Subject: Small outdoor security camera for wall and eaves

Hello,

We supply alarm and camera fitters who work on houses and small shops. We need a fixed-lens bullet security camera with picture, sound and its own night vision. We expect to sell 50,000 a year. It has to leave the factory at €24 or less.

Our fitters work alone on a ladder. One hand must be able to hold the camera while the other locks it with one common tool. It has to point any way round, swing from straight out to at least 70° off, and let the picture be levelled at any rotation. People keep turning cameras the same way until the cable is wrung off; that must be impossible. Once locked, it must not move under 1 N m from a broom or ladder.

It goes on our mounting plates: three evenly spaced holes on a 55 mm circle, for 3.5 to 4.2 mm screws. The cable goes into the wall or along its surface. Power and video share one RJ45 network cable (IEEE 802.3af). Some sites have only 12 V, on a 5.5 x 2.1 mm plug. Our network switches allow 6 W per camera.

Pointing straight out, it may reach 170 mm from the wall and be 80 mm across. With its cable tail it may weigh 450 g. The picture must cover at least 70° by 50° with no part of the camera in it, and show a person at 25 m in full darkness. It must meet IP66 and work from -25 to 45 °C. A microSD card (15 x 11 x 1 mm) must be changeable on the wall without losing the aim.

The maker is a general electronics and hardware firm. It has moulding, pressure and gravity casting, extrusion, machining, presswork, welding, plating, painting and board assembly, and the usual suppliers of optics, rubber, cable and fasteners.

Regards,
Purchasing

The designer's answer:

## What the ladder and the weather ask for

The fitter needs three movements (pan, tilt and roll) freed and locked by one tool. At the limits, 450 g is 4.4 N. Even if all of it hung 115 mm from the joint, that is 0.5 N m, so the 1 N m knock governs. I also allow 2 N m of hand torque against the end stops.

A sealed body has to shed up to 6 W. A body 68 mm across and 70 mm long, with its rear face, has about 0.019 m². At 10 W/m²K it runs about 30 K above the air, and that holds only if the heat spreads over the whole skin.

## One screw for three movements

| Question | Option | Result |
|---|---|---|
| Aiming | Three hinges, each with its screw | Three screws to slacken while holding the camera; loses |
| | Ball in a plain round socket | A 12.6 mm neck on a 22 mm ball takes 35° of the half-angle and a 10° wrap behind the equator takes more: 45° of tilt is left; loses |
| | **Turning arm with a slotted ball socket** | The slot gives 80° of tilt, pan turns the slot to any side |
| Stops | Fixed lug against fixed lug | Widths of 3.5 and 4 mm at about 9.5 mm radius cost 45° of the turn; loses |
| | **Lug driving a loose ball in a short pocket** | 183° either way |
| Housing | Moulded plastic | Heat stays near the boards; loses |
| | Zinc casting | The side wall alone is 2π × 32 × 3.7 × 55 mm = 41 cm³: 270 g, against 110 g in aluminium; loses |
| | **Aluminium casting** | Spreads heat, keeps the mass down |
| Front | One clear cover for lens and lamps | Lamp light reflects inside it into the lens; loses |
| | **Infrared-passing cap, separate lens hood and window** | An opaque wall stands between them |

The arm is two halves that close round a headed spigot on the base and round the ball. One M4 screw lies between the two seats, 7 mm below the axis. The halves rock on a heel 12.4 mm below the axis, so 5.4/12.4 = 44 % of the screw's pull reaches the seats.

At 2 N m the screw pulls 2/(0.2 × 0.004) = 2,500 N. About 1,090 N goes to the seats, roughly half of it to the ball. Each socket is hollowed so that it grips on a ring of 7.7 mm radius, where the sloping contact raises 530 N to about 740 N. Tilt then holds 2 × 0.2 × 740 N × 7.7 mm = 2.3 N m. Tilt is the weakest movement: pan grips on a 45° cone of larger radius.

The ball stands 55 mm from the wall, so at 80° of tilt the body still hangs about 25 mm clear of it. That leaves 115 mm of the permitted length for the body.

## Stops against wringing off the cable

The cable runs through spigot, arm and ball, above the lock screw. The narrowest fixed passage is the stud's 8 mm bore, which passes inner plugs 7.5 mm across corners. Pan and roll each stop at 183°. A key on the cable's moulded plug keeps the twist out of the seal and the inner leads, and a clip takes any pull.

The pan stop is a lug on the spigot. At 2 N m it sees 2,000/9.7 = 206 N, 2 mm above its root: about 70 MPa.

## Heat out, water out

Two boards, 38 mm square but for a tab that carries the card socket, stand one behind the other between the screw bosses, which suits a slim body. An aluminium plate between them rises 2.9 mm to the processor and leaves 1.2 mm for a soft pad. At 3 W/m K over 9 x 9 mm that is 5 K/W. The board with the three infrared emitters lies on an aluminium bracket, so their heat bypasses the other two boards.

The rings are squeezed between fixed stops, not by feel. The main ring goes from 1.5 to 1.15 mm (23 %) and the hatch gasket from 1.5 to 1.2 mm (20 %). Brass sleeves carry the front screws' pull, so the plastic does not creep.

## Reaching the card

Taking off the front would open the main seal over the lens at every card change. A hatch under the body, with two screws, bares a 12.2 x 2 mm slot, a fingernail notch and the reset button. The lock screw stays tight. On a wall, though, the hatch turns towards the wall as the camera is aimed down.

## Pieces at 50,000 a year

The €24 limit rules out machining the bracket and body from bar: they are cast, and only faces that seal, locate, clamp or carry a thread are cut. It also favours stamped carriers and a stock lens with its holder.

| Piece | Material | Process and what it asks |
|---|---|---|
| Base | A380 | Die cast, spigot turned because its head is an undercut; powder coated |
| Arm halves | A380 | Die cast, parted at the seam so seats and pockets draw straight; one drilled and tapped; coated |
| Ball stud | A380 | Die cast with end slides; shank turned, threaded and bore reamed; coated |
| Housing | A380 | Die cast with a slide for the hatch recess; seat milled, holes tapped; side wall about 3.5 to 4 mm; coated |
| Hatch | A380 | Die cast, coated |
| Faceplate | Black infrared-passing PC | Injection moulded, walls near 2 mm |
| Lens hood | Opaque black PC | Injection moulded, hollow behind its steps |
| Heat plate, lamp bracket | 5052-H32, 1.5 mm | Stamped |
| Hatch gasket, thermal pad | Silicone sheet | Die cut |
| Light seal | Closed-cell foam | Die cut |
| Three boards | FR4, 1.6 mm | Etched and machine-assembled |

Bought: processor, image sensor, 3.6 mm M12 lens, holder with day/night filter, coated window, light pipe, microphone and membrane, pigtail with RJ45 socket and 12 V jack, weather sleeve, grommet, O-rings, stud nut, cable clip, stop balls, sleeves, spacers, standoffs, sachet and screws.

## Building it from the bracket forwards

1. Fit ball stud and O-ring to the housing; tighten the nut.
2. Lay spigot and ball in the tapped arm half, add both stop balls, close the other half and fit the lock screw.
3. With pan and roll centred, feed the pigtail through from behind, key up. Fit clip, grommet and weather sleeve.
4. Join main board, holder and lens. Stack them with heat plate and power board, plug in the pigtail and screw the stack in.
5. Set sleeves and rings in the faceplate; bond in hood, light pipe, window and microphone.
6. Plug in the leads of lamp and microphone before the lamp bracket covers their sockets. Add the bracket with the LED board, then the light seal, and close the faceplate with three screws.
7. Fit the hatch with its gasket.

## Check against the brief

- **Reach and width:** met, 149.8 mm and 70 mm.
- **Mass:** met, 389 g.
- **Aim:** met. Pan and roll 366° between stops, tilt 80°.
- **One tool:** met for aiming, a 3 mm hexagon key.
- **Cable wringing:** not shown yet. Stops limit both turning movements; their strength is to be tested. Straight out, pan and roll together can twist the cable 366° one way, over about 45 mm between grommet and plug. The pigtail's maker must confirm that it bears this, or a more flexible cable be chosen.
- **Holding 1 N m:** to be tested; worked out at 2.3 N m for tilt, at an assumed friction of 0.2.
- **Mounting plate:** met, three 4.5 mm holes on 55 mm. The body must be tilted aside to reach the screws.
- **Cable route:** met, through the rear or a notch in the rim.
- **Connections:** met in form, an RJ45 socket and a 5.5 x 2.1 mm jack; the IEEE 802.3af supply is to be tested.
- **View:** clear of the camera's own parts, but the angle isn't settled. Without distortion, a 3.6 mm lens on a 1/2.7 inch sensor, about 5.4 x 4.0 mm, sees 74° x 58°, and 74° is close to the 70° asked. The final sensor and lens must be checked as a pair, and a shorter lens taken if they fall short. The edge rays pass the window 6.1 mm above the axis, where 7.8 mm is open, and 6.6 mm to the side, where 12.3 mm is. The visor lies about 30 mm above the axis, far outside them.
- **Night range, sound, IP66, temperature:** to be tested. The 12 V jack has no weather cover in the model and needs one where the cable runs along the wall.
- **6 W:** to be tested; the camera is rated at 5 W.
- **Card:** to be tested on a wall. The slot clears an 11 x 1 mm section. When the camera looks steeply down, the hatch screws face the wall with about 38 mm of room at 70° and 30 mm at the full 80°, too little for a straight screwdriver. So they are M2 socket-head screws: the short arm of their 1.5 mm key is 14 mm long and the card 15 mm, and either fits in 30 mm. The fitter carries this second key. Before release a card must be changed so against a wall at the full 80°.
- **€24:** not costed. Casting, stamping and stock optics serve it.

Weak spots I accept, but for the cable's bend:

- The castings thin to 1.0 to 1.4 mm at the stud's keyway, the arm's pockets, the card slot and the hatch over its gasket, while some screw bosses exceed 4 mm. Filling and porosity need watching.
- At full tilt the 5 mm cable bends to an estimated 17 mm radius, tighter than four diameters. This stays open: a cable rated for that bend at -25 °C must be specified, or the way through the arm widened.
- The main board must be laid out to the processor and sensor finally chosen.

Another I do not accept, and until it is cured safe locking is missed: the root of the arm's screw boss is estimated at 130 MPa against a yield of 160 MPa, and fitters tighten by feel, so it can crack and drop the camera on someone. Before release it must be thickened for the hardest pull a hand gives with the key, on the arm's outside because the pigtail's plug needs the room within, and cast samples overtightened to prove it. What has to be worked out first is that pull, and the wall that stays below yield under it, also round the well for the screw's head. The model doesn't have this change yet: it still shows the arm's boss unthickened.

design.py (build123d, millimetres) builds the pieces and their assembly, and ends with product, the parts list, where each made piece names the folder of its shop programs. Its other words: bodies: what moves as one, the first standing still; joins: how the copies of a body hold; joints: a tree, each at 0 in the pose drawn; after: joints that move first; holds_by: the pair that keeps a setting, or hand, or load; stops: copies that meet at the end of a range; followers: pushed along until they touch; cables: drawn only; order: each copy with the way it comes from, and how far; show: about six seconds of the product at work; stands: false if it is held, hung or bolted down; mounted: what a wall, door or bench holds; comes_out: pulls right out; pushed: stays until it is moved on; yearly: how many are made in a year; spec: the ratings, loads, sizes and flows of such a product; turn: leaves its place by turning. Part 1 of 2:

FILE: design.py
"""Outdoor bullet network camera on a one-screw wall bracket.

Each piece is built with z along the camera's axis, away from the wall, x to the side and y up.
"""
from functools import cache
from math import asin, cos, degrees, radians, sin, sqrt, tan

from build123d import *


# Base
BASE_R, RIM_R, RIM_H, BASE_WALL = 35, 34.6, 9, 2.3
HUB_R, HUB_FOOT, HUB_STEP, SEAM = 18.3, 11, 15.5, 25.5
WALL_PCD, WELL_D, WELL_FLOOR, WALL_HOLE = 55, 8.5, 3, 4.5  # for ISO 7049 wall screws, ST3.5 to ST4.2, reached with the body tilted aside
SCREW_ANGLES = (90, 210, 330)
SPIGOT_R, HEAD_R, SPIGOT_BORE_R = 10, 11.5, 7.8  # headed spigot that the arm turns on
SPIGOT_NECK, SPIGOT_CONE, SPIGOT_L = 2.5, 4, 5  # from the seam; the cone draws the arm against the hub
WEB = 22.5  # rear face of the web in the hub that carries the grommet
NOTCH_W = 6  # side outlet for the cable

# Split grommet, which hugs the cable and keeps rain from following it into the wall
RUBBER_GROMMET_HOLE = 10  # hole in the panel
RUBBER_GROMMET_T = 1.5  # panel thickness
RUBBER_GROMMET_BORE = 4.8  # bore, for the cable
RUBBER_GROMMET_OD = 14  # flange diameter
RUBBER_GROMMET_F = 2  # flange thickness, each side
RUBBER_GROMMET_H = 5.5  # height over all
RUBBER_GROMMET_SKIN = 0  # skin that closes the bore at the outer face, 0 if open

# Arm and ball stud
ARM_R, NOSE_R, ARM_GAP = 14, 13.3, 0.6
COAT, EASE = 0.07, 0.3  # each seat bears at its crown and stands clear toward the seam, which opens to take up the powder coat
ARM_L, BALL_R, BALL_CUT, NECK_R, NECK_FILLET, TILT = 29.5, 11, 5.5, 6.3, 1, 80  # ball joint
RELIEF_R, RELIEF_AT, SOCKET_SHIFT = 9.8, 1.8, 0.5  # hollow in each socket, so that the ball is gripped on a ring
ARM_BORE_R, ARM_CROWN, CABLE_WAY, SLOT_R, SLOT_SLACK = 10.6, 9.5, 11.2, 7.1, 3.5
KEY_AT, KEY_W, KEY_L, KEY_H = (-10.8, 12.4), 2, 3.4, 2.6  # key that keeps the halves in line
HEEL_AT, HEEL_W, HEEL_L = (-12.4, 17), 2, 9  # the halves rock on this heel, so 44 % of the screw's pull goes into spigot and ball
LOCK_Y, LOCK_AT, LOCK_SEAT, LOCK_D, LOCK_L = -7, 16, 5, 4, 12  # ISO 4762 M4 lock screw on the far side, below the cable, tightened to 2 N m
LOCK_PITCH, SLACKEN = 0.7, 180  # half a turn frees all three settings
LOCK_CLEAR, LOCK_WELL, LOCK_PILOT, LOCK_THREAD, LOCK_DRILLED = 4.4, 7.7, 3.3, 8.1, 9.2
LOCK_BOSS_R, ROOT_R = 3.7, 4  # the screw's boss at the seam, and the round root that leads its pull into the arm's wall
COLLAR_T, SHANK_D, SHANK_L, SHANK_AF, SHANK_LAND = 2, 14, 12.5, 12, 1
THREAD_FROM, THREAD_CHAMFER, NUT_AF, NUT_H = 3, 0.7, 21, 7  # M14 x 1, from the collar, for an ISO 4035 nut
CABLE_D, CABLE_BORE, THROAT_D, THROAT_AT, FLARE_D = 5, 8, 9.2, 7, 16.6  # the bore passes the pigtail's plugs, 7.5 across corners at most
PLUG_D, PLUG_HEAD_D, PLUG_SEAT, PLUG_NOSE, PLUG_SEAL_AT = 7.9, 8.5, 8, 3, -4  # moulded on the pigtail; from the stud's end
PLUG_HEAD_L, PLUG_PLAY = 4, 0.8  # the head stands off its seat, so that the clip's groove clears the stud whatever coat and scatter take
PLUG_KEY_W, PLUG_KEY_H, PLUG_KEY_PLAY = 2.5, 0.7, 0.2  # key on the head, which keeps the cable's twist from seal and cores
CLIP_GROOVE, CLIP_D, CLIP_T = 6, 12, 0.7  # DIN 6799 clip, which takes the pull on the cable

# Stops for pan and roll: each drives a loose ball to the end of its pocket in the arm, and so leaves a whole turn
STOP_TURN, STOP_BALL, STOP_PLAY = 183, 4, 0.3  # degrees either way
LUG_W, LUG_L, LUG_H, LUG_R = 3.5, 2.6, 2, 9.7  # pan: a lug on the spigot's end
PAN_BALL_AT = (-9.2, SPIGOT_L + STOP_BALL / 2 + 0.1)  # its ball lies across the arm's lower seam
RIB_W, SWELL_R, SWELL_AT = 2.5, 10, 5.2  # roll: a rib across a groove round the stud's ball; the clamp half swells over the pocket
PAN_SHIFT = (LUG_W + STOP_BALL) / 2 / cos(radians(STOP_TURN - 180)) - PAN_BALL_AT[0] * tan(radians(STOP_TURN - 180))  # the pan ball's travel either way
ROLL_RUN = 180 - degrees(asin((RIB_W + STOP_BALL) / 2 / BALL_R))  # degrees of groove either way, up to the rib

# Housing; z from its rear face
REAR, BODY_R, BODY_DRAFT, REAR_ROUND, RIM_ROUND = 70.5, 33.5, 0.65, 11, 0.7
BODY_RIM, RIM_LEAN, VISOR_TIP, VISOR_FOOT, VISOR_LOW, VISOR_HIGH = 62.5, 5, 79.5, 74.5, 6.5, 11
FLOOR, PAD_H, ROOM_R, ROOM_DRAFT, SEAT, SEAT_R = 2.5, 4, 30.6, 1.2, 55.5, 32.7
SHANK_PLAY, SHANK_ROUND = 0.2, 2.1
BOSS_R, BOSS_W, FACE_BOSS_W, BOSS_DRAFT = 26.5, 5.5, 6.4, 0.6
PLATE_ANGLES, LAMP_ANGLES, PLATE_SEAT = (30, 150), (0, 180), 43.5
M25_PILOT, M25_THREAD, M25_DRILLED = 2.05, 5.7, 6.5
CORD, SEAL_GAP, STUD_SEAL_D = 1.5, 1.15, 17.8  # O-rings 60 x 1.5 and 14 x 1.5
SEAL_SPIGOT_D = 61.3  # the main ring is stretched 2 % onto the faceplate and stays there

# Service hatch
HATCH_AT, HATCH_PITCH, HATCH_SEAT = 24.5, 28, 30.5
HATCH_SCREWS = [(side * HATCH_PITCH / 2, 0) for side in (-1, 1)]
HATCH_W, HATCH_L, HATCH_FLOOR_R, HATCH_PLAY, HATCH_LIFT = 37, 19, 32, 0.25, 0.1
PORT_FLOOR, PORT_INSIDE, FUNNEL = 30.3, 29, 15  # flat wall behind the hatch, from the axis
CARD_X, CARD_SLOT_W, CARD_SLOT_H = -0.4, 12.2, 2  # guides a microSD card, 15 x 11 x 1, into its push-push socket
NAIL_AT, NAIL_W, NAIL_H = 25.3, 8, 6.2  # notch for a fingernail, too small for the card; it also bares the reset button
GASKET_W, GASKET_L, GASKET_WEB, GASKET_T, GASKET_GAP = 16.8, 13, 1.7, 1.5, 1.2
GASKET_ROUND, GASKET_STRETCH, GASKET_PAD_H = 3.4, 0.2, 0.9  # stretched over a pad on the hatch
HATCH_SPOT, HATCH_FOOT_R = 27.5, 2.7  # two flat feet take the screws' pull and set the gasket's squeeze
M2_PILOT, M2_THREAD, M2_DRILLED = 1.6, 4, 4.7

# Faceplate; z from the housing's seat
CAP_R, CAP_EDGE, CAP_CROWN, CAP_ROUND, LINER_R, LIP_BACK = 31.6, 18.8, 19.7, 2, 30.6, 0.3
FACE_WELL_D, MIC_X, PINHOLE = 5.7, 26, 1
CAP_INSIDE, CAP_BORE_R, POST_W, POST_FLOOR = 16.9, 29.6, 8.6, 4
SLEEVE_BORE, SLEEVE_D = 2.7, 3.8  # a brass sleeve in each post takes its screw's 0.25 N m
SCREW_SEAL_BORE, SCREW_SEAL_R, SCREW_SEAL_GAP = 3.5, 3.15, 0.75  # an O-ring 3.5 x 1, stretched on the sleeve, seals post to boss
MIC_D, MIC_H, MEMBRANE_T = 6, 2.2, 0.3

# Lens hood and window; z from the hood's rear
FRAME_W, FRAME_H, FRAME_ROUND, HOOD_H = 30.4, 21.4, 4.8, 8.5
GLASS_INSET, GLASS_T, GLASS_SEAT, VIEW_INSET = 1.6, 1, 7.3, 2.8
STEPS, STEP_R, STEP_PITCH, STEP_FLOOR, STEP_RISE = 5, 8.2, 1, 4.6, 0.45
SENSOR_X, SENSOR_PORT = -11.5, 1.5
PIPE_L, PIPE_TIP = 7, 6.3  # light pipe from the port to the daylight sensor
LENS_D, LENS_GLASS_D, LENS_FRONT, LENS_PLAY = 14, 9.2, 145.3, 0.6  # only the foam touches the lens
HOOD_FLANGE, FOAM_GAP, FOAM_T = 2.9, 2, 3

# Board stack
PCB_T, PCB_W, PCB_PITCH, PLATE_T, SPACER_L, STANDOFF_L = 1.6, 38, 32, 1.5, 5, 18
TAB_W, TAB_END = 15.8, 28.7  # carries the card socket to the housing's wall
CHIP_W, IMAGER_W, CHIP_T, PAD_W, PAD_T = 9, 7, 0.9, 10, 1.5
EMBOSS_W, EMBOSS_R, EMBOSS_H = 11, 1.5, 2.9  # the heat plate rises to the processor
HOLDER_PITCH, HOLDER_W, HOLDER_L, HOLDER_H, HOLDER_CASE = 20, 17, 26, 13, 5  # M12 x 0.5 lens mount, screws 20 apart
FILTER_AT, FILTER_TRAVEL = 3.3, 7.5
LENS_THREAD, LENS_L, LENS_HEAD, LENS_DISH = 12, 17.5, 7.8, 1.2  # it screws 0.7 in or out to focus
NETWORK_PLUG, SPARE_PLUG, JACK_PLUG, POWER_PLUG, LINK_PLUG, FILTER_PLUG = (7.5, 15.5), (-6, 15.5), (10.6, -11.2), (15.4, -4.5), (0, 15.8), (6, -15.8)
LED_PLUG, MIC_PLUG, LED_BOARD_PLUG = (15.6, 6), (15.6, -6), (7.3, 17.2)
DESICCANT_AT, LINK_WAY = (0, -11), (6, 22)
SOCKET_AT, JACK_AT, TAIL_TURN = (-26, 16, 10.5), (-44, 14, 5), 40  # the pigtail's ends lie behind the wall
SOCKET_L, SOCKET_THREAD_D, SOCKET_THREAD_L = 34, 16, 7

# Night lamp: its board lies on heat paste on a bracket that leads the heat to the housing
LED_PLACES = [(x, -17) for x in (-5.5, 0, 5.5)]
LED_BOARD_W, LED_BOARD_LOW, LED_BOARD_HIGH, LED_SCREWS = 36, -22, 21, (28, 33)
LAMP_W, LAMP_LOW, LAMP_HIGH, LEG_X, LEG_W, FOOT_X, BEND_R = 34, -21.5, 20, 19.6, 14, 29.3, 1.5

# Places along the axis, from the wall
AXIS_Z = BASE_R
BALL = SEAM + ARM_L
SHANK = REAR - BALL
STUD_END = REAR + SHANK_L
CAP = REAR + SEAT
HOOD = CAP + CAP_INSIDE - HOOD_FLANGE
LED_BOARD = HOOD - FOAM_GAP - PCB_T
PLATE = REAR + PLATE_SEAT
MAIN_BOARD = PLATE + PLATE_T + SPACER_L
POWER_BOARD = PLATE - STANDOFF_L - PCB_T
HOLDER = MAIN_BOARD + PCB_T
MIC = CAP + CAP_INSIDE - MEMBRANE_T - MIC_H
LAMP_H = LED_BOARD - PLATE - PLATE_T
CARD_AT = POWER_BOARD + PCB_T + 1 - REAR

UP = (Align.CENTER, Align.CENTER, Align.MIN)
CUT = Mode.SUBTRACT
POINT = 1 / tan(radians(59))  # height of a drill's point to its radius
BELOW = Plane((0, 0, HATCH_AT), x_dir=(1, 0, 0), z_dir=(0, -1, 0))


def slope(angle):
    return tan(radians(angle))


def ring_of(r, angles):
    return [(r * cos(radians(a)), r * sin(radians(a))) for a in angles]


def corners(w, h):
    return [(x * w / 2, y * h / 2) for y in (-1, 1) for x in (-1, 1)]


def outline(points, plane=Plane.XZ):
    """A face through points (u, v), or (u, v, r) where the corner is rounded."""
    with BuildSketch(plane) as face:
        Polygon(*[p[:2] for p in points], align=None)
        for u, v, r in (p for p in points if len(p) > 2):
            fillet(face.vertices().sort_by_distance((u, v, 0))[0], r)
    return face.sketch


def turned(*points):
    """The solid of revolution about z of an outline of (radius, z)."""
    return Solid.revolve(outline(points).face(), 360, Axis.Z)


def blind_thread(d, pilot, thread, drilled):
    """A tapped hole from z = 0 downward."""
    return turned((0, 1), (d / 2, 1), (d / 2, -thread), (pilot / 2, -thread), (pilot / 2, -drilled), (0, -drilled - POINT * pilot / 2))


def rounded_block(plane, w, h, r, height, taper=0):
    with BuildPart() as block:
        with BuildSketch(plane):
            RectangleRounded(w, h, r)
        extrude(amount=height, taper=taper)
    return block.part


def wall_boss(width, start, end, draft, angle):
    """A screw boss on the boss circle that runs out into the wall; width is at its end."""
    with BuildPart() as boss:
        with BuildSketch(Plane.XY.offset(start)):
            with PolarLocations(BOSS_R + 4, 1, angle):
                SlotCenterToCenter(8, width + 2 * abs(end - start) * slope(draft))
        extrude(amount=abs(end - start), dir=(0, 0, 1 if end > start else -1), taper=draft)
    return boss.part


@cache
def base_room():
    """The hollow behind the base, less its screw bosses"""
    rim, hub = BASE_R - BASE_WALL, HUB_R - BASE_WALL
    with BuildPart() as room:
        add(turned((0, 0), (rim, 0), (rim - 0.5, RIM_H - BASE_WALL, 1), (hub - 0.4, HUB_FOOT - BASE_WALL, 2), (hub - 1.2, HUB_STEP - 2.5, 1.5),
                   (12, HUB_STEP - 1, 2), (11, WEB, 1.5), (0, WEB)))
        with BuildSketch(Plane.XY.offset(HUB_FOOT)):
            with PolarLocations(WALL_PCD / 2 + 3, 3, SCREW_ANGLES[0]):
                SlotCenterToCenter(6, WELL_D + 4.6)
        extrude(amount=HUB_FOOT, dir=(0, 0, -1), taper=3, mode=CUT)
        fillet([e for e in room.edges(Select.NEW) if (e @ 0.5).Z > 1], 0.7)
    return room.part


def base_notch():
    with BuildPart() as notch:
        extrude(outline([(-NOTCH_W / 2 - 0.3, 0), (NOTCH_W / 2 + 0.3, 0), (NOTCH_W / 2, 5.5, 2.5), (-NOTCH_W / 2, 5.5, 2.5)], Plane.XZ.offset(BASE_R - 5)), amount=6, dir=(0, -1, 0))
    return notch.part


@cache
def make_base():
    with BuildPart() as base:
        add(turned((0, 0), (BASE_R, 0), (RIM_R, RIM_H, 1.8), (HUB_R, HUB_FOOT, 1.5), (HUB_R - 0.6, HUB_STEP, 1.5), (ARM_R + 1, HUB_STEP + 1.5, 4), (ARM_R, SEAM),
                   (SPIGOT_R, SEAM), (SPIGOT_R, SEAM + SPIGOT_NECK), (HEAD_R, SEAM + SPIGOT_CONE), (HEAD_R, SEAM + SPIGOT_L),
                   (SPIGOT_BORE_R + 0.4, SEAM + SPIGOT_L, 0.5), (SPIGOT_BORE_R, WEB + RUBBER_GROMMET_T, 0.5), (0, WEB + RUBBER_GROMMET_T)))
        add(rounded_block(Plane((0, LUG_R, SEAM + SPIGOT_L + LUG_H), x_dir=(1, 0, 0), z_dir=(0, 0, -1)), LUG_W, LUG_L, 0.5, LUG_H + 0.6, -3))
        add([base_room(), base_notch()], mode=CUT)
        Hole(RUBBER_GROMMET_HOLE / 2)
        with PolarLocations(WALL_PCD / 2, 3, SCREW_ANGLES[0]):
            add(turned((0, 0), (WALL_HOLE / 2, 0), (WALL_HOLE / 2 + 0.15, WELL_FLOOR), (WELL_D / 2 - 0.12, WELL_FLOOR), (WELL_D / 2 + 0.05, HUB_FOOT), (0, HUB_FOOT)), mode=CUT)
    return base.part


@cache
def arm_outside():
    with BuildPart() as arm:
        with BuildSketch(Plane.XZ):
            with BuildLine():
                Polyline((0, ARM_L + NOSE_R), (0, 0.4), (ARM_R, COAT), (NOSE_R, ARM_L))
                RadiusArc((NOSE_R, ARM_L), (0, ARM_L + NOSE_R), -NOSE_R)
            make_face()
        revolve(axis=Axis.Z)
    return Rot(Z=180) * arm.part


@cache
def clamp_outside():
    """The arm with a swelling over the roll stop's pocket"""
    with BuildPart() as arm:
        add(arm_outside())
        with Locations((SWELL_AT, 0, ARM_L)):
            Sphere(SWELL_R, rotation=(0, 0, 180))
    return arm.part


def arm_shell(outside, boss_r):
    """The +x half of the arm: seats for spigot and ball, the neck's slot, a boss for the lock screw and the pan stop's pocket. Its inside is"""
    side, clear, lift, top = Plane.YZ, 2 * EASE, COAT * sqrt(2), SPIGOT_L + LUG_H
    pocket_r, pocket_end = STOP_BALL / 2 + STOP_PLAY, PAN_SHIFT + STOP_BALL / 2
    root, ledge = LOCK_BOSS_R + (boss_r - LOCK_BOSS_R) * ARM_CROWN / ARM_R, PAN_BALL_AT[0] + pocket_r + 1.5
    with BuildPart() as room:
        add(turned((0, top), (HEAD_R + EASE - 0.1, top), (ARM_BORE_R, top + 1), (ARM_BORE_R - 0.2, ARM_L - 11, 1.5), (8.4, ARM_L - 9, 1), (8.4, ARM_L - 6), (0, ARM_L - 6)),
            rotation=(0, 0, 180))
        with Locations(side * Pos(LOCK_Y, LOCK_AT)):
            add(turned((0, 0), (LOCK_BOSS_R, 0), (root, ARM_CROWN, ROOT_R), (root + ROOT_R, ARM_CROWN), (root + ROOT_R, ARM_R), (0, ARM_R)), rotation=(0, 0, 180), mode=CUT)
        cove = [(0, ledge), (ARM_CROWN, ledge + ARM_CROWN * slope(3), ROOT_R), (ARM_CROWN, ARM_R / 2), (ARM_R, ARM_R / 2), (ARM_R, LOCK_Y), (0, LOCK_Y)]
        extrude(outline(cove, Plane.XY.offset(top)), amount=LOCK_AT - top, dir=(0, 0, 1), mode=CUT)  # the root runs on along the pocket's wall
        add(rounded_block(side.shift_origin((0, KEY_AT[0] - 1, LOCK_AT)), 7, 17.5, 1.5, ARM_R, -3), mode=CUT)  # ledge under key and heel
        add(rounded_block(side.shift_origin((0, PAN_BALL_AT[0], (SPIGOT_L + LOCK_AT) / 2)), 2 * pocket_r + 3, LOCK_AT - SPIGOT_L, 1, ARM_R, -3), mode=CUT)  # wall round the pocket
        add(rounded_block(side.shift_origin((0, 0, top + 1.5 + ARM_L / 2)).offset(ARM_CROWN), ARM_R, ARM_L + 1, 1, ARM_R, -3), mode=CUT)
    with BuildPart() as half:
        add(outside)
        split(bisect_by=side.offset(ARM_GAP / 2))
        add(room.part, mode=CUT)
        with Locations(Pos(-EASE, 0) * Rot(Z=180)):
            add(turned((0, -1), (SPIGOT_R + clear, -1), (SPIGOT_R + clear, SPIGOT_NECK + EASE - lift), (HEAD_R + clear, SPIGOT_CONE + EASE - lift),
                       (HEAD_R + clear, top + EASE), (0, top + EASE + 0.5)), mode=CUT)
        with Locations(side * Pos(*PAN_BALL_AT)):
            add(turned((0, 0), (pocket_r + 0.15, 0), (pocket_r - 0.15, pocket_end, 1.6), (0, pocket_end)), rotation=(0, 0, 270), mode=CUT)
        with Locations((0, 0, ARM_L)):
            with Locations((-SOCKET_SHIFT, 0)):
                Sphere(BALL_R + COAT + EASE, rotation=(0, 0, 180), mode=CUT)
            with Locations((RELIEF_AT, 0)):
                Sphere(RELIEF_R, rotation=(0, 0, 180), mode=CUT)
            for angle in (0, TILT):
                with Locations(Rot(angle, 0, 180)):
                    Cylinder(SLOT_R, 2 * BALL_R, align=UP, mode=CUT)
        with BuildSketch(Plane.XZ):
            with Locations((0, ARM_L + BALL_R + 1)):
                Rectangle(2 * SLOT_R, BALL_R)
        revolve(axis=Axis((0, 0, ARM_L), (1, 0, 0)), revolution_arc=TILT, mode=CUT)
        with BuildSketch(side):  # way for the cable when the ball is tilted
            with Locations((CABLE_WAY / 2, ARM_L - 6)):
                RectangleRounded(CABLE_WAY, 12, 2.5)
        extrude(amount=3, taper=5, mode=CUT)
    return half.part


def lock_screw_well():
    with BuildPart() as well:
        with Locations(Plane.YZ * Pos(LOCK_Y, LOCK_AT)):
            add(turned((0, 0), (LOCK_CLEAR / 2, 0), (LOCK_CLEAR / 2 + 0.25, LOCK_SEAT), (LOCK_WELL / 2 - 0.15, LOCK_SEAT), (LOCK_WELL / 2 + 0.15, ARM_R), (0, ARM_R)))
    return well.part


def roll_pocket():
    """Round and on the tilt axis, so that the roll stop's ball stays in the stud's groove at every tilt"""
    r = BALL_R * sin(radians(STOP_TURN - ROLL_RUN)) + STOP_BALL / 2
    with BuildPart() as pocket:
        with BuildSketch(Plane.XZ) as profile:
            Polygon((0, 0), (r + 0.5, 0), (r - 0.5, 2 * BALL_R), (0, 2 * BALL_R), align=None)
            Circle(BALL_R + STOP_BALL / 2 + STOP_PLAY, mode=Mode.INTERSECT)
            fillet(profile.vertices().sort_by_distance((r, BALL_R, 0))[0], STOP_BALL / 2)
        revolve(axis=Axis.Z)
    return Plane.YZ * Pos(0, ARM_L) * pocket.part

@cache
def make_arm_clamp():
    with BuildPart() as half:
        add(arm_shell(clamp_outside(), 7.8))
        add([lock_screw_well(), roll_pocket()], mode=CUT)
        add(rounded_block(Plane.YZ.shift_origin((0, *KEY_AT)), KEY_W + 0.3, KEY_L + 0.3, 0.7, KEY_H + 0.3, 3), mode=CUT)
    return half.part

@cache
def make_arm_tapped(tapped=True):
    with BuildPart() as half:
        add(arm_shell(arm_outside(), 5.4))
        mirror(about=Plane.YZ, mode=Mode.REPLACE)
        add(rounded_block(Plane.YZ.shift_origin((0, *KEY_AT)).offset(-ARM_GAP / 2), KEY_W, KEY_L, 0.6, KEY_H, 3))
        add(rounded_block(Plane.YZ.shift_origin((0, *HEEL_AT)).offset(-ARM_GAP / 2), HEEL_W, HEEL_L, 0.6, ARM_GAP - COAT, 3))
        if tapped:
            with Locations(Plane.YZ * Pos(LOCK_Y, LOCK_AT)):
                add(blind_thread(LOCK_D, LOCK_PILOT, LOCK_THREAD, LOCK_DRILLED), mode=CUT)
    return half.part


def stud_way():
    """The cable's way from the ball's mouth to the seat of the plug's head, with a keyway for the plug"""
    seat, roof = SHANK + SHANK_L - PLUG_SEAT, PLUG_HEAD_D / 2 + PLUG_KEY_H + PLUG_KEY_PLAY
    with BuildPart() as way:
        add(rounded_block(Plane((0, roof, seat), x_dir=(1, 0, 0), z_dir=(0, 0, -1)), PLUG_KEY_W + 2 * PLUG_KEY_PLAY, roof, 0.5, seat, -1))
        Cone(roof + seat * slope(1), roof, seat, align=UP, mode=Mode.INTERSECT)
        add(turned((0, -BALL_CUT - 1), (BALL_R, -BALL_CUT - 1), (BALL_R, -BALL_CUT), (FLARE_D / 2, -BALL_CUT, 1.2), (THROAT_D / 2, THROAT_AT, 15),
                   (PLUG_HEAD_D / 2 + 0.1, seat - 0.3), (CABLE_BORE / 2 - 0.5, seat + 2), (0, seat + 2)))
    return way.part


def roll_groove():
    """The track of the roll stop's ball, closed by a rib opposite the pocket"""
    with BuildPart() as groove:
        Torus(BALL_R, STOP_BALL / 2 + STOP_PLAY, rotation=(0, 0, 180))
        add(rounded_block(Plane.YZ.offset(-BALL_R - STOP_BALL), RIB_W - 2 * STOP_BALL * slope(3), BALL_R, 0.5, 2 * STOP_BALL, -3), mode=CUT)
    return groove.part


def stud_blank(stock=0.0):
    """Ball, neck, collar and shank; two flats key it in the housing"""
    collar, end, r = SHANK - COLLAR_T, SHANK + SHANK_L, SHANK_D / 2 + stock
    root = sqrt(BALL_R**2 - NECK_R**2)
    mouth = sqrt(BALL_R**2 - BALL_CUT**2)
    with BuildPart() as stud:
        with BuildSketch(Plane.XZ) as profile:
            with BuildLine():
                ThreePointArc((mouth, -BALL_CUT), (BALL_R, 0), (NECK_R, root))
                Polyline((NECK_R, root), (NECK_R, collar - 0.2), (BALL_R, collar), (BALL_R, SHANK + stock), (r, SHANK + 1.5 * stock),
                         (r, end - THREAD_CHAMFER), (r - THREAD_CHAMFER, end), (0, end), (0, -BALL_CUT), (mouth, -BALL_CUT))
            make_face()
            fillet(profile.vertices().filter_by_position(Axis.X, NECK_R - 0.01, NECK_R + 0.01), NECK_FILLET)
        revolve(axis=Axis.Z)
        with Locations(*[(side * (SHANK_AF / 2 + 2), 0, SHANK + SHANK_LAND) for side in (-1, 1)]):
            Box(4, SHANK_D, SHANK_L, align=UP, mode=CUT)
        add([stud_way(), roll_groove()], mode=CUT)
    return stud.part


@cache
def make_ball_stud():
    """z = 0 at the ball's centre"""
    with BuildPart() as stud:
        add(stud_blank())
        Hole(CABLE_BORE / 2)
    return stud.part


def body_r(z):
    return BODY_R + z * slope(BODY_DRAFT)


@cache
def body_outside():
    return Rot(Z=90) * turned((0, 0), (BODY_R, 0, REAR_ROUND), (body_r(VISOR_TIP + 2), VISOR_TIP + 2), (0, VISOR_TIP + 2))


def before_rim(shift=0):
    """All that lies in front of the housing's rim and visor, moved along z."""
    reach = 4 * BODY_R
    rise = (VISOR_TIP - VISOR_FOOT) / (body_r(VISOR_TIP) - VISOR_HIGH)
    edge = [(-reach, BODY_RIM - (reach + VISOR_LOW) * slope(RIM_LEAN)), (VISOR_LOW, BODY_RIM, 4), (VISOR_HIGH, VISOR_FOOT, 4), (reach, VISOR_FOOT + rise * (reach - VISOR_HIGH)), (reach, 2 * reach), (-reach, 2 * reach)]
    with BuildPart() as space:
        extrude(outline(edge, Plane.YZ.shift_origin((0, 0, shift))), amount=reach, both=True)
    return space.part


@cache
def housing_room(seat=SEAT):
    """The inside of the housing up to its seat, less the bosses"""
    floor_r = ROOM_R - (SEAT - FLOOR) * slope(ROOM_DRAFT)
    with BuildPart() as bosses:
        add([wall_boss(FACE_BOSS_W, 0, seat, BOSS_DRAFT, a) for a in SCREW_ANGLES])
        add([wall_boss(BOSS_W, 0, PLATE_SEAT, BOSS_DRAFT, a) for a in PLATE_ANGLES + LAMP_ANGLES])
        with BuildSketch(Plane.XY.offset(HATCH_AT + 4.5)):  # they widen toward the wall, to stay shut behind the spot faces
            with Locations(*[(x, -HATCH_SPOT) for x, _ in HATCH_SCREWS]):
                add(outline([(-6.5, -5.5), (6.5, -5.5), (1.9, 6.3, 2.2), (-1.9, 6.3, 2.2)], Plane.XY))
        extrude(amount=HATCH_AT + 4.5, dir=(0, 0, -1), taper=-1)
    with BuildPart() as room:
        add(turned((0, PAD_H), (12, PAD_H), (13.5, FLOOR), (floor_r, FLOOR, REAR_ROUND - 3), (ROOM_R, seat), (0, seat)), rotation=(0, 0, 60))
        add(bosses.part, mode=CUT)
        fillet([e for e in room.edges(Select.NEW) if min((e @ 0).Z, (e @ 1).Z) < HATCH_AT], 0.8)
        with BuildSketch(Plane.XY.offset(HATCH_AT)):  # the wall is flat behind the card's slot
            with Locations((0, -PORT_INSIDE - 2)):
                Rectangle(HATCH_PITCH, 4)
        flat = room.pending_faces[0]
        extrude(amount=HATCH_L / 2 + 2, taper=0.6, mode=CUT)
        extrude(flat, amount=-HATCH_AT, taper=-0.6, mode=CUT)
    return room.part


def stud_hole():
    """Two flats in it key the stud"""
    with BuildPart() as hole:
        with BuildSketch() as key:
            Circle(SHANK_D / 2 + SHANK_PLAY)
            Rectangle(SHANK_AF + 2 * SHANK_PLAY, 2 * SHANK_D, mode=Mode.INTERSECT)
            fillet(key.vertices(), SHANK_ROUND)
        extrude(amount=PAD_H)
    return hole.part


def sleeve(r):
    return Solid.make_cylinder(r, 2 * VISOR_TIP, Plane((0, 0, -10), x_dir=(0, 1, 0), z_dir=(0, 0, 1)))


def hatch_mouth(depth):
    return rounded_block(BELOW.offset(24), HATCH_W + 2 * HATCH_PLAY - 0.2, HATCH_L + 2 * HATCH_PLAY - 0.2, 4, depth, -2)


@cache
def hatch_recess():
    """Recess with a flat for the gasket, card slot, nail notch and spot faces, from below"""
    inside = BELOW.offset(PORT_INSIDE - 0.3)
    with BuildPart() as floor:
        add(sleeve(HATCH_FLOOR_R))
        split(bisect_by=BELOW.offset(PORT_FLOOR), keep=Keep.BOTTOM)
    with BuildPart() as recess:
        add(hatch_mouth(14))
        add(floor.part, mode=CUT)
        add(rounded_block(inside.shift_origin(inside.origin + (CARD_X, 0, CARD_AT - HATCH_AT)), CARD_SLOT_W - 0.15, CARD_SLOT_H - 0.15, 0.3, 2, -FUNNEL))
        add(rounded_block(inside.shift_origin(inside.origin + (0, 0, NAIL_AT - HATCH_AT)), NAIL_W, NAIL_H, 1.5, 2, -FUNNEL))
        with Locations(*[BELOW * Pos(*p, HATCH_SPOT) for p in HATCH_SCREWS]):
            Cone(HATCH_FOOT_R + HATCH_PLAY, HATCH_FOOT_R + HATCH_PLAY + 0.2, 4, align=UP)
    return recess.part


@cache
def housing_shell():
    with BuildPart() as shell:
        add(body_outside())
        add(before_rim(), mode=CUT)
        rim = [e for e in shell.edges() if (p := e @ 0.5).Z > SEAT and Vector(p.X, p.Y).length > BODY_R and e.geom_type != GeomType.LINE]
        fillet(rim, RIM_ROUND)
        Cone(STUD_SEAL_D / 2 + 0.05, STUD_SEAL_D / 2 - 0.05, SEAL_GAP, align=UP, mode=CUT)  # seat of the stud's O-ring
    return shell.part


@cache
def make_housing():
    with BuildPart() as housing:
        add(housing_shell())
        add([housing_room(), stud_hole(), hatch_recess()], mode=CUT)
        with Locations((0, 0, SEAT)):
            Cylinder(SEAT_R, VISOR_TIP, align=UP, mode=CUT)
        with Locations(*[(*p, SEAT) for p in ring_of(BOSS_R, SCREW_ANGLES)], *[(*p, PLATE_SEAT) for p in ring_of(BOSS_R, PLATE_ANGLES + LAMP_ANGLES)]):
            add(blind_thread(2.5, M25_PILOT, M25_THREAD, M25_DRILLED), mode=CUT)
        with Locations(*[BELOW * Pos(*p, HATCH_SPOT) for p in HATCH_SCREWS]):
            add(blind_thread(2, M2_PILOT, M2_THREAD, M2_DRILLED), mode=CUT)
    return housing.part


def gasket_block(inset, depth, height, taper=0):
    return rounded_block(BELOW.offset(depth), GASKET_W - 2 * inset, GASKET_L - 2 * inset, GASKET_ROUND - inset, height, taper)


def gasket_groove():
    """The gasket's flat seat in the hatch, round the pad that it is stretched on"""
    with BuildPart() as groove:
        add(gasket_block(-0.5, PORT_FLOOR - 1, GASKET_GAP + 1, 2))
        add(gasket_block(GASKET_WEB - GASKET_STRETCH, PORT_FLOOR + GASKET_GAP - GASKET_PAD_H, GASKET_T, -1), mode=CUT)
    return groove.part


@cache
def make_hatch():
    """Flush with the body, and built in the housing's coordinates"""
    inside, seat = HATCH_FLOOR_R + HATCH_LIFT, HATCH_SEAT - HATCH_SPOT
    with BuildPart() as feet:
        with Locations(*[BELOW * Pos(*p, HATCH_SPOT) for p in HATCH_SCREWS]):
            Cone(HATCH_FOOT_R, HATCH_FOOT_R + 0.15, seat, align=UP)
        add(sleeve(inside + 0.3), mode=Mode.INTERSECT)
    with BuildPart() as hatch:
        add(rounded_block(BELOW.offset(24), HATCH_W, HATCH_L, 4, 14, 2))
        add(body_outside(), mode=Mode.INTERSECT)
        with Locations(*[BELOW * Pos(*p, HATCH_SPOT - 2) for p in HATCH_SCREWS]):
            Cone(2.8, 2.4, seat + 2, align=UP)
        add(sleeve(inside), mode=CUT)
        add([feet.part, gasket_block(-0.3, PORT_FLOOR + GASKET_GAP - GASKET_PAD_H, GASKET_T + 0.2)])
        add(gasket_groove(), mode=CUT)
        with Locations(*[BELOW * Pos(*p, HATCH_SPOT) for p in HATCH_SCREWS]):
            add(turned((0, 0), (1.2, 0), (1.3, seat), (2.2, seat), (2.4, 6), (0, 6)), mode=CUT)
    return hatch.part


@cache
def make_hatch_gasket():
    """Drawn free: the hatch stretches it by 3 % and squeezes it by a fifth"""
    with BuildPart() as gasket:
        add(gasket_block(0, PORT_FLOOR + GASKET_GAP - GASKET_T, GASKET_T))
        add(gasket_block(GASKET_WEB, PORT_INSIDE, 2 * GASKET_T), mode=CUT)
    return gasket.part


@cache
def faceplate_room():
    """The inside of the cap, less its posts and the microphone's pocket"""
    down = Plane((0, 0, CAP_INSIDE), x_dir=(1, 0, 0), z_dir=(0, 0, -1))
    with BuildPart() as room:
        add(turned((0, 0), (CAP_BORE_R, 0), (CAP_BORE_R - 0.3, CAP_INSIDE, 0.8), (0, CAP_INSIDE)), rotation=(0, 0, 45))
        add([wall_boss(POST_W, CAP_INSIDE, 0, 1, a) for a in SCREW_ANGLES], mode=CUT)
        add(wall_boss(MIC_D + 3.4, CAP_INSIDE, CAP_INSIDE - 3, 1, 0), mode=CUT)
        with Locations(down * Pos(MIC_X, 0)):
            Cone(MIC_D / 2 + 0.12, MIC_D / 2 + 0.18, 3, align=UP)
    return room.part


def hood_opening():
    return frame_block(-0.15, CAP_INSIDE, 4, 2)


@cache
def make_faceplate():
    spigot, lip, tip = SEAL_SPIGOT_D / 2, SEAT_R - 0.2, VISOR_TIP - SEAT
    with BuildPart() as liner:  # black lip that lines the housing's rim and visor
        add(turned((LINER_R - 0.2, SEAL_GAP), (lip, SEAL_GAP), (lip - 0.2, tip), (LINER_R + 0.1, tip)), rotation=(0, 0, 270))
        add(before_rim(-SEAT - LIP_BACK), mode=CUT)
    with BuildPart() as cap:
        with BuildSketch(Plane.XZ) as profile:
            with BuildLine():
                Polyline((0, CAP_CROWN), (0, 0), (spigot, 0), (spigot, SEAL_GAP), (CAP_R + 0.1, SEAL_GAP), (CAP_R - 0.2, CAP_EDGE))
                TangentArc((0, CAP_CROWN), (CAP_R - 0.2, CAP_EDGE), tangent=(1, 0))
            make_face()
            fillet(profile.vertices().sort_by_distance((CAP_R, CAP_EDGE, 0))[0], CAP_ROUND)
        revolve(axis=Axis.Z)
        add(liner.part)
        add([faceplate_room(), hood_opening()], mode=CUT)
        with Locations(*ring_of(BOSS_R, SCREW_ANGLES)):  # screw wells, with seats for sleeve and O-ring
            add(turned((0, 0), (SCREW_SEAL_R + 0.02, 0), (SCREW_SEAL_R, SCREW_SEAL_GAP), (SLEEVE_D / 2 - 0.045, SCREW_SEAL_GAP), (SLEEVE_D / 2 - 0.015, POST_FLOOR),
                       (FACE_WELL_D / 2 - 0.15, POST_FLOOR), (FACE_WELL_D / 2, CAP_CROWN), (0, CAP_CROWN)), mode=CUT)
        with Locations((MIC_X, 0)):
            add(turned((0, CAP_INSIDE), (PINHOLE / 2, CAP_INSIDE), (PINHOLE / 2 + 0.03, CAP_EDGE - 0.3), (PINHOLE / 2 + 1.2, CAP_CROWN), (0, CAP_CROWN)), mode=CUT)
    return cap.part


def frame_block(inset, z, height, taper):
    return rounded_block(Plane.XY.offset(z), FRAME_W - 2 * inset, FRAME_H - 2 * inset, FRAME_ROUND - inset, height, taper)


@cache
def hood_room():
    """The hollow behind the hood's steps"""
    with BuildPart() as room:
        add(frame_block(2, 0, HOOD_H, 2))
        add(turned((0, 0), (20, 0), (20, STEP_FLOOR + 0.4), (13, STEP_FLOOR + 0.4), (STEP_R, STEP_FLOOR - 1.7), (0, STEP_FLOOR - 1.7)), mode=Mode.INTERSECT)
    return room.part


@cache
def make_lens_hood():
    stairs = [(STEP_R + (k // 2) * STEP_PITCH + k % 2 * 0.05, STEP_FLOOR + (k + 1) // 2 * STEP_RISE) for k in range(2 * STEPS)]
    with BuildPart() as view:  # steps that catch stray light
        add(turned((0, STEP_FLOOR), *stairs, (20, stairs[-1][1]), (20, HOOD_H), (0, HOOD_H)))
        add(frame_block(VIEW_INSET + 0.1, STEP_FLOOR, HOOD_H, -2), mode=Mode.INTERSECT)
    with BuildPart() as hood:
        add(frame_block(0, HOOD_FLANGE, HOOD_H - HOOD_FLANGE, 2))
        fillet(hood.edges().group_by(Axis.Z)[-1], 0.5)
        add(frame_block(-1.6, 0, HOOD_FLANGE, 2))  # flange, bonded behind the faceplate
        add([hood_room(), view.part, frame_block(GLASS_INSET - 0.15, GLASS_SEAT, 2, -2)], mode=CUT)
        Cone(LENS_D / 2 + LENS_PLAY, LENS_D / 2 + LENS_PLAY + 0.15, HOOD_H, align=UP, mode=CUT)
        with Locations((SENSOR_X, 0)):
            Cone(SENSOR_PORT / 2 - 0.02, SENSOR_PORT / 2 + 0.08, HOOD_H, align=UP, mode=CUT)
    return hood.part


def make_window():
    return frame_block(GLASS_INSET, 0, GLASS_T, 0)


FOAM_SIZE, FOAM_HOLES = (FRAME_W + 2, FRAME_H + 2, 5), [((0, 0), LENS_D - 0.4), ((SENSOR_X, 0), 3)]


def make_light_seal():
    with BuildPart() as seal:
        add(rounded_block(Plane.XY, *FOAM_SIZE, FOAM_T))
        for place, d in FOAM_HOLES:
            with Locations(place):
                Hole(d / 2)
    return seal.part


def make_thermal_pad():
    return rounded_block(Plane.XY, PAD_W, PAD_W, 1, PAD_T)


HALF = PCB_W / 2
STACK_HOLES = [(p, 2.2) for p in corners(PCB_PITCH, PCB_PITCH)]
HOLDER_HOLES = [((side * HOLDER_PITCH / 2, 0), 2.4) for side in (-1, 1)]


def both_sides(right):
    return right + [(-x, y, r) for x, y, r in reversed(right)]


# Flat pieces: outline with corner radii, and holes
HEAT_PLATE = (both_sides([(HALF, -HALF, 2), (HALF, -LEG_W / 2, 2), (29, -LEG_W / 2, 2), (29.9, 2, 8), (26.6, 13.7, 8), (22.5, HALF, 3)]),
              STACK_HOLES + [(p, 2.8) for p in ring_of(BOSS_R, PLATE_ANGLES + LAMP_ANGLES)])
LAMP_BRACKET = (both_sides([(LAMP_W / 2, LAMP_LOW, 4), (LAMP_W / 2, -LEG_W / 2, 1), (FOOT_X, -LEG_W / 2, 2), (FOOT_X, LEG_W / 2, 2), (LAMP_W / 2, LEG_W / 2, 1), (LAMP_W / 2, LAMP_HIGH, 3)]),
                [((0, 0), LENS_D + 2.5), *[(p, 2.8) for p in ring_of(BOSS_R, LAMP_ANGLES)], *[(p, 2) for p in corners(*LED_SCREWS)]])
MAIN_PCB = both_sides([(HALF, -HALF, 2), (HALF, HALF, 2)]), STACK_HOLES + HOLDER_HOLES
POWER_PCB = both_sides([(TAB_W / 2, -TAB_END, 0.6), (TAB_W / 2, -HALF, 1), (HALF, -HALF, 2), (HALF, HALF, 2)]), STACK_HOLES
LED_PCB = both_sides([(LED_BOARD_W / 2, LED_BOARD_LOW, 5), (LED_BOARD_W / 2, LED_BOARD_HIGH, 4)]), [(p, 2.4) for p in corners(*LED_SCREWS)] + [((0, 0), LENS_D + 2)]


def flat_piece(shape, thickness):
    points, holes = shape
    with BuildPart() as piece:
        extrude(outline(points, Plane.XY), amount=thickness, dir=(0, 0, 1))
        for place, d in holes:
            with Locations(place):
                Cylinder(d / 2, thickness, align=UP, mode=CUT)
    return piece.part


def make_heat_plate():
    with BuildPart() as plate:
        add(flat_piece(HEAT_PLATE, PLATE_T))
        for z, mode in ((PLATE_T, Mode.ADD), (0, CUT)):
            add(rounded_block(Plane.XY.offset(z), EMBOSS_W + 2 * EMBOSS_H, EMBOSS_W + 2 * EMBOSS_H, EMBOSS_R + EMBOSS_H, EMBOSS_H, 45), mode=mode)
    return plate.part


def make_lamp_bracket():
    """A hat of sheet, tapped M2 for the LED board; z = 0 under its feet"""
    outer = [(FOOT_X + 1, PLATE_T), (LEG_X + PLATE_T, PLATE_T, BEND_R), (LEG_X + PLATE_T, LAMP_H, BEND_R + PLATE_T), (0, LAMP_H)]
    inner = [(0, LAMP_H - PLATE_T), (LEG_X, LAMP_H - PLATE_T, BEND_R), (LEG_X, 0, BEND_R + PLATE_T), (FOOT_X + 1, 0)]
    with BuildPart() as bracket:
        extrude(outline(outer + inner), amount=LAMP_W, both=True)
        mirror(about=Plane.YZ)
        add(flat_piece(LAMP_BRACKET, LAMP_H), mode=Mode.INTERSECT)
    return bracket.part


def make_main_board():
    return flat_piece(MAIN_PCB, PCB_T)


def make_power_board():
    return flat_piece(POWER_PCB, PCB_T)


def make_led_board():
    return flat_piece(LED_PCB, PCB_T)

# Bought parts

def make_lens():
    head, dish = LENS_L - LENS_HEAD, LENS_L - LENS_DISH
    return turned((0, 0), (LENS_THREAD / 2, 0), (LENS_THREAD / 2, head), (LENS_D / 2, head), (LENS_D / 2, LENS_L, 0.4), (LENS_D / 2 - 1, LENS_L),
                  (LENS_GLASS_D / 2, LENS_L - 0.5), (LENS_GLASS_D / 2, dish), (0, dish))


def make_lens_glass():
    with BuildPart() as glass:
        with BuildSketch(Plane.XZ):
            with BuildLine():
                Polyline((0, 1.3), (0, 0), (LENS_GLASS_D / 2, 0), (LENS_GLASS_D / 2, 0.5))
                TangentArc((0, 1.3), (LENS_GLASS_D / 2, 0.5), tangent=(1, 0))
            make_face()
        revolve(axis=Axis.Z)
    return glass.part

def make_lens_holder():
    with BuildPart() as holder:
        add(rounded_block(Plane.XY, HOLDER_W, HOLDER_L, 1, HOLDER_CASE))
        Cylinder(LENS_D / 2 + 0.2, HOLDER_H, align=UP)
        with Locations(*[p for p, d in HOLDER_HOLES]):
            Cylinder(2.3, 6.5, align=UP)
            Cylinder(0.9, 5.5, align=UP, mode=CUT)
        with Locations((0, -10.3, HOLDER_CASE)):  # coil
            Box(9, 5.4, 5, align=UP)
        Box(14, 14, 1.8, align=UP, mode=CUT)
        Box(7.5, 6.5, HOLDER_CASE, align=UP, mode=CUT)
        with Locations((0, 0, HOLDER_CASE)):
            Cylinder(LENS_THREAD / 2, HOLDER_H, align=UP, mode=CUT)
        with Locations((0, 0, FILTER_AT)):
            Box(9.2, 3 * FILTER_TRAVEL + 1, 1.2, mode=CUT)
    return holder.part


def make_filter_slide():
    with BuildPart() as slide:
        Box(9, 2 * FILTER_TRAVEL + 1, 1)
    return slide.part


def make_chip(width):
    with BuildPart() as chip:
        Box(width, width, CHIP_T, align=UP)
    return chip.part


def make_light_pipe():
    with BuildPart() as pipe:
        Cylinder(SENSOR_PORT / 2, PIPE_L, align=UP)
    return pipe.part


def make_microphone():
    with BuildPart() as capsule:
        Cylinder(MIC_D / 2, MIC_H, align=UP)
        fillet(capsule.edges().filter_by(GeomType.CIRCLE), 0.2)
    return capsule.part


def make_membrane():
    return turned((0, 0), (MIC_D / 2, 0), (MIC_D / 2, MEMBRANE_T), (0, MEMBRANE_T))


def make_desiccant():
    with BuildPart() as sachet:
        Box(24, 11, 4, align=UP)
        fillet(sachet.edges(), 1.5)
    return sachet.part


def make_rubber_grommet_grommet():
    with BuildPart() as grommet:
        with Locations((0, 0, RUBBER_GROMMET_F / 2), (0, 0, -RUBBER_GROMMET_T - RUBBER_GROMMET_F / 2)):
            Cylinder(RUBBER_GROMMET_OD / 2, RUBBER_GROMMET_F)
        fillet(grommet.edges(), 0.4 * RUBBER_GROMMET_F)
        with Locations((0, 0, -RUBBER_GROMMET_T / 2)):
            Cylinder(RUBBER_GROMMET_HOLE / 2, RUBBER_GROMMET_T)  # the groove that the panel sits in
        with Locations((0, 0, RUBBER_GROMMET_F - RUBBER_GROMMET_SKIN)):
            Cylinder(RUBBER_GROMMET_BORE / 2, RUBBER_GROMMET_H - RUBBER_GROMMET_SKIN, align=(Align.CENTER, Align.CENTER, Align.MAX), mode=Mode.SUBTRACT)
        rims = grommet.edges().filter_by(GeomType.CIRCLE).filter_by(lambda e: abs(e.radius - RUBBER_GROMMET_BORE / 2) < 0.01).sort_by(Axis.Z)
        fillet(rims[:1] if RUBBER_GROMMET_SKIN else rims, 0.2 * RUBBER_GROMMET_F)
    return grommet.part


def make_tube(bore, d, length):
    return turned((bore / 2, 0), (d / 2, 0), (d / 2, length), (bore / 2, length))


def make_stud_nut():
    with BuildPart() as nut:
        with BuildSketch():
            RegularPolygon(NUT_AF / 2, 6, major_radius=False)
        extrude(amount=NUT_H)
        add(turned((SHANK_D / 2, 0), (NUT_AF / 2, 0), (NUT_AF / 2 + 2, 1.5), (NUT_AF / 2 + 2, NUT_H - 1.5), (NUT_AF / 2, NUT_H), (SHANK_D / 2, NUT_H)), mode=Mode.INTERSECT)
    return nut.part


def make_cable_clip():
    with BuildPart() as clip:
        with BuildSketch():
            Circle(CLIP_D / 2)
            Circle(CLIP_GROOVE / 2, mode=CUT)
            with Locations((CLIP_D / 2, 0)):
                Rectangle(CLIP_D, 0.88 * CLIP_GROOVE, mode=CUT)
        extrude(amount=CLIP_T)
    return clip.part


def make_stop_ball():
    with BuildPart() as ball:
        Sphere(STOP_BALL / 2)
    return ball.part


def make_standoff():
    with BuildPart() as standoff:
        with BuildSketch():
            RegularPolygon(2, 6, major_radius=False)
        extrude(amount=STANDOFF_L)
        with Locations((0, 0, 0), (0, 0, STANDOFF_L - 6)):
            Cylinder(1, 6, align=UP, mode=CUT)
    return standoff.part


def make_o_ring(bore, cord):
    with BuildPart() as ring:
        Torus((bore + cord) / 2, cord / 2)
    return ring.part


def make_pan_screw(d, length, head_d, head_h):
    with BuildPart() as screw:
        add(turned((0, -length), (0.38 * d, -length), (d / 2, 0.12 * d - length), (d / 2, 0), (head_d / 2, 0), (head_d / 2, head_h, 0.55 * head_h), (0, head_h)))
        with Locations((0, 0, head_h)):
            for turn in (0, 90):
                Box(0.55 * head_d, 0.13 * head_d, 1.1 * head_h, rotation=(0, 0, turn), mode=CUT)
    return screw.part


def make_socket_screw(d, length, head_d, key):
    with BuildPart() as screw:
        add(turned((0, -length), (0.39 * d, -length), (d / 2, 0.12 * d - length), (d / 2, 0), (head_d / 2, 0), (head_d / 2, 0.9 * d), (head_d / 2 - 0.09 * d, d), (0, d)))
        with BuildSketch(Plane.XY.offset(d)):
            RegularPolygon(key / 2, 6, major_radius=False)
        extrude(amount=-0.55 * d, mode=CUT)
    return screw.part


def make_lock_screw():
    return make_socket_screw(LOCK_D, LOCK_L, 7, 3)


def make_hatch_screw():
    """Its key's short arm fits between hatch and wall when the camera looks down"""
    return make_socket_screw(2, 6, 3.8, 1.5)


def make_network_socket():
    """The pigtail's moulded end for an RJ45 plug, 11.7 wide. Behind the wall."""
    shoulder = SOCKET_L - SOCKET_THREAD_L
    with BuildPart() as socket:
        add(turned((0, 0), (5.5, 0), (9, 8, 3), (9, shoulder), (SOCKET_THREAD_D / 2, shoulder), (SOCKET_THREAD_D / 2, SOCKET_L), (0, SOCKET_L)))
        with Locations((0, 0, SOCKET_L)):
            Box(11.9, 7, 30, mode=CUT)
            with Locations((0, 4)):
                Box(6.2, 3, 30, mode=CUT)
    return socket.part


def make_weather_sleeve():
    r = SOCKET_THREAD_D / 2
    return turned((r, 0), (10.5, 0, 0.5), (10.5, 9), (9.5, 10), (9.5, 31), (10.5, 32), (10.5, 45, 4), (3, 45), (3, 34), (r, 32))


def make_cable_plug():
    """Moulded on the pigtail, with a key, and grooves for its O-ring and the clip; z = 0 at the stud's end"""
    r, bore, head, key = PLUG_D / 2, CABLE_D / 2, -PLUG_SEAT - PLUG_PLAY, PLUG_HEAD_D / 2 + PLUG_KEY_H
    rear = head - PLUG_HEAD_L
    with BuildPart() as plug:
        add(turned((bore, rear), (key, rear, 1), (key, head, 0.3), (bore, head)))
        Box(PLUG_KEY_W, PLUG_HEAD_D, -rear, align=(Align.CENTER, Align.MIN, Align.MAX), mode=Mode.INTERSECT)
        add(turned((bore, rear), (PLUG_HEAD_D / 2, rear, 0.6), (PLUG_HEAD_D / 2, head), (r, head + 0.8), (r, PLUG_NOSE - 0.8), (r - 0.5, PLUG_NOSE), (bore, PLUG_NOSE)))
        add(make_tube(CLIP_GROOVE, PLUG_HEAD_D, CLIP_T + 0.05), mode=CUT)
        with Locations((0, 0, PLUG_SEAL_AT - 0.7)):
            add(make_tube(CABLE_BORE - 1.6, PLUG_HEAD_D, 1.4), mode=CUT)
    return plug.part


def make_power_jack():
    """The pigtail's moulded end for a 5.5 x 2.1 DC plug. Behind the wall."""
    return turned((0, 0), (2.5, 0), (5, 8, 3), (5, 28), (2.8, 28), (2.8, 19), (1, 19), (1, 27), (0, 27))


FRAME = Plane((0, 0, AXIS_Z), x_dir=(0, 1, 0), z_dir=(1, 0, 0)).location
FLIP = Rot(Y=180)
TAIL = Rot(Z=TAIL_TURN) * Rot(X=-90)


def at(z, x=0, y=0):
    return FRAME * Pos(x, y, z)


def spot(z, x=0, y=0):
    return [z, x, AXIS_Z + y]


if __name__ == "__main__":
    m25x8, m25x6, m2x12, m2x6 = make_pan_screw(2.5, 8, 5, 2.1), make_pan_screw(2.5, 6, 5, 2.1), make_pan_screw(2, 12, 4, 1.6), make_pan_screw(2, 6, 4, 1.6)
    m2x4, tapping, standoff, hatch_screw = make_pan_screw(2, 4, 4, 1.6), make_pan_screw(2.2, 6.5, 4.2, 1.8), make_standoff(), make_hatch_screw()
    screw_seal, screw_sleeve, spacer = make_o_ring(SCREW_SEAL_BORE, 1), make_tube(SLEEVE_BORE, SLEEVE_D, POST_FLOOR), make_tube(2.2, 4, SPACER_L)
    assembly = Compound(children=[
        at(0) * make_base(),  # Base-1
        at(WEB + RUBBER_GROMMET_T) * make_rubber_grommet_grommet(),  # Grommet-1
        at(SEAM) * make_arm_tapped(),  # Arm tapped half-1
        at(SEAM) * make_arm_clamp(),  # Arm clamp half-1
        at(SEAM + LOCK_AT, LOCK_SEAT, LOCK_Y) * Rot(Y=90) * make_lock_screw(),  # Lock screw-1
        at(BALL) * make_ball_stud(),  # Ball stud-1
        at(SEAM + PAN_BALL_AT[1], 0, PAN_BALL_AT[0]) * make_stop_ball(),  # Stop ball-1
        at(BALL, BALL_R) * make_stop_ball(),  # Stop ball-2
        at(REAR + SEAL_GAP / 2) * make_o_ring(SHANK_D, CORD),  # Stud seal-1
        at(REAR + PAD_H) * make_stud_nut(),  # Stud nut-1
        at(STUD_END) * make_cable_plug(),  # Cable plug-1
        at(STUD_END + PLUG_SEAL_AT) * make_o_ring(6, 1),  # Plug seal-1
        at(STUD_END) * make_cable_clip(),  # Cable clip-1
        at(REAR) * make_housing(),  # Housing-1
        at(REAR) * make_hatch(),  # Hatch-1
        at(REAR) * make_hatch_gasket(),  # Hatch gasket-1
        *[at(REAR) * BELOW.location * Pos(*p, HATCH_SEAT) * hatch_screw for p in HATCH_SCREWS],  # Hatch screw
        at(PLATE) * make_heat_plate(),  # Heat plate-1
        *[at(PLATE + PLATE_T, *p) * m25x6 for p in ring_of(BOSS_R, PLATE_ANGLES)],  # Plate screw
        *[at(PLATE - STANDOFF_L, *p) * standoff for p, d in STACK_HOLES],  # Standoff
        at(POWER_BOARD) * make_power_board(),  # Power board-1
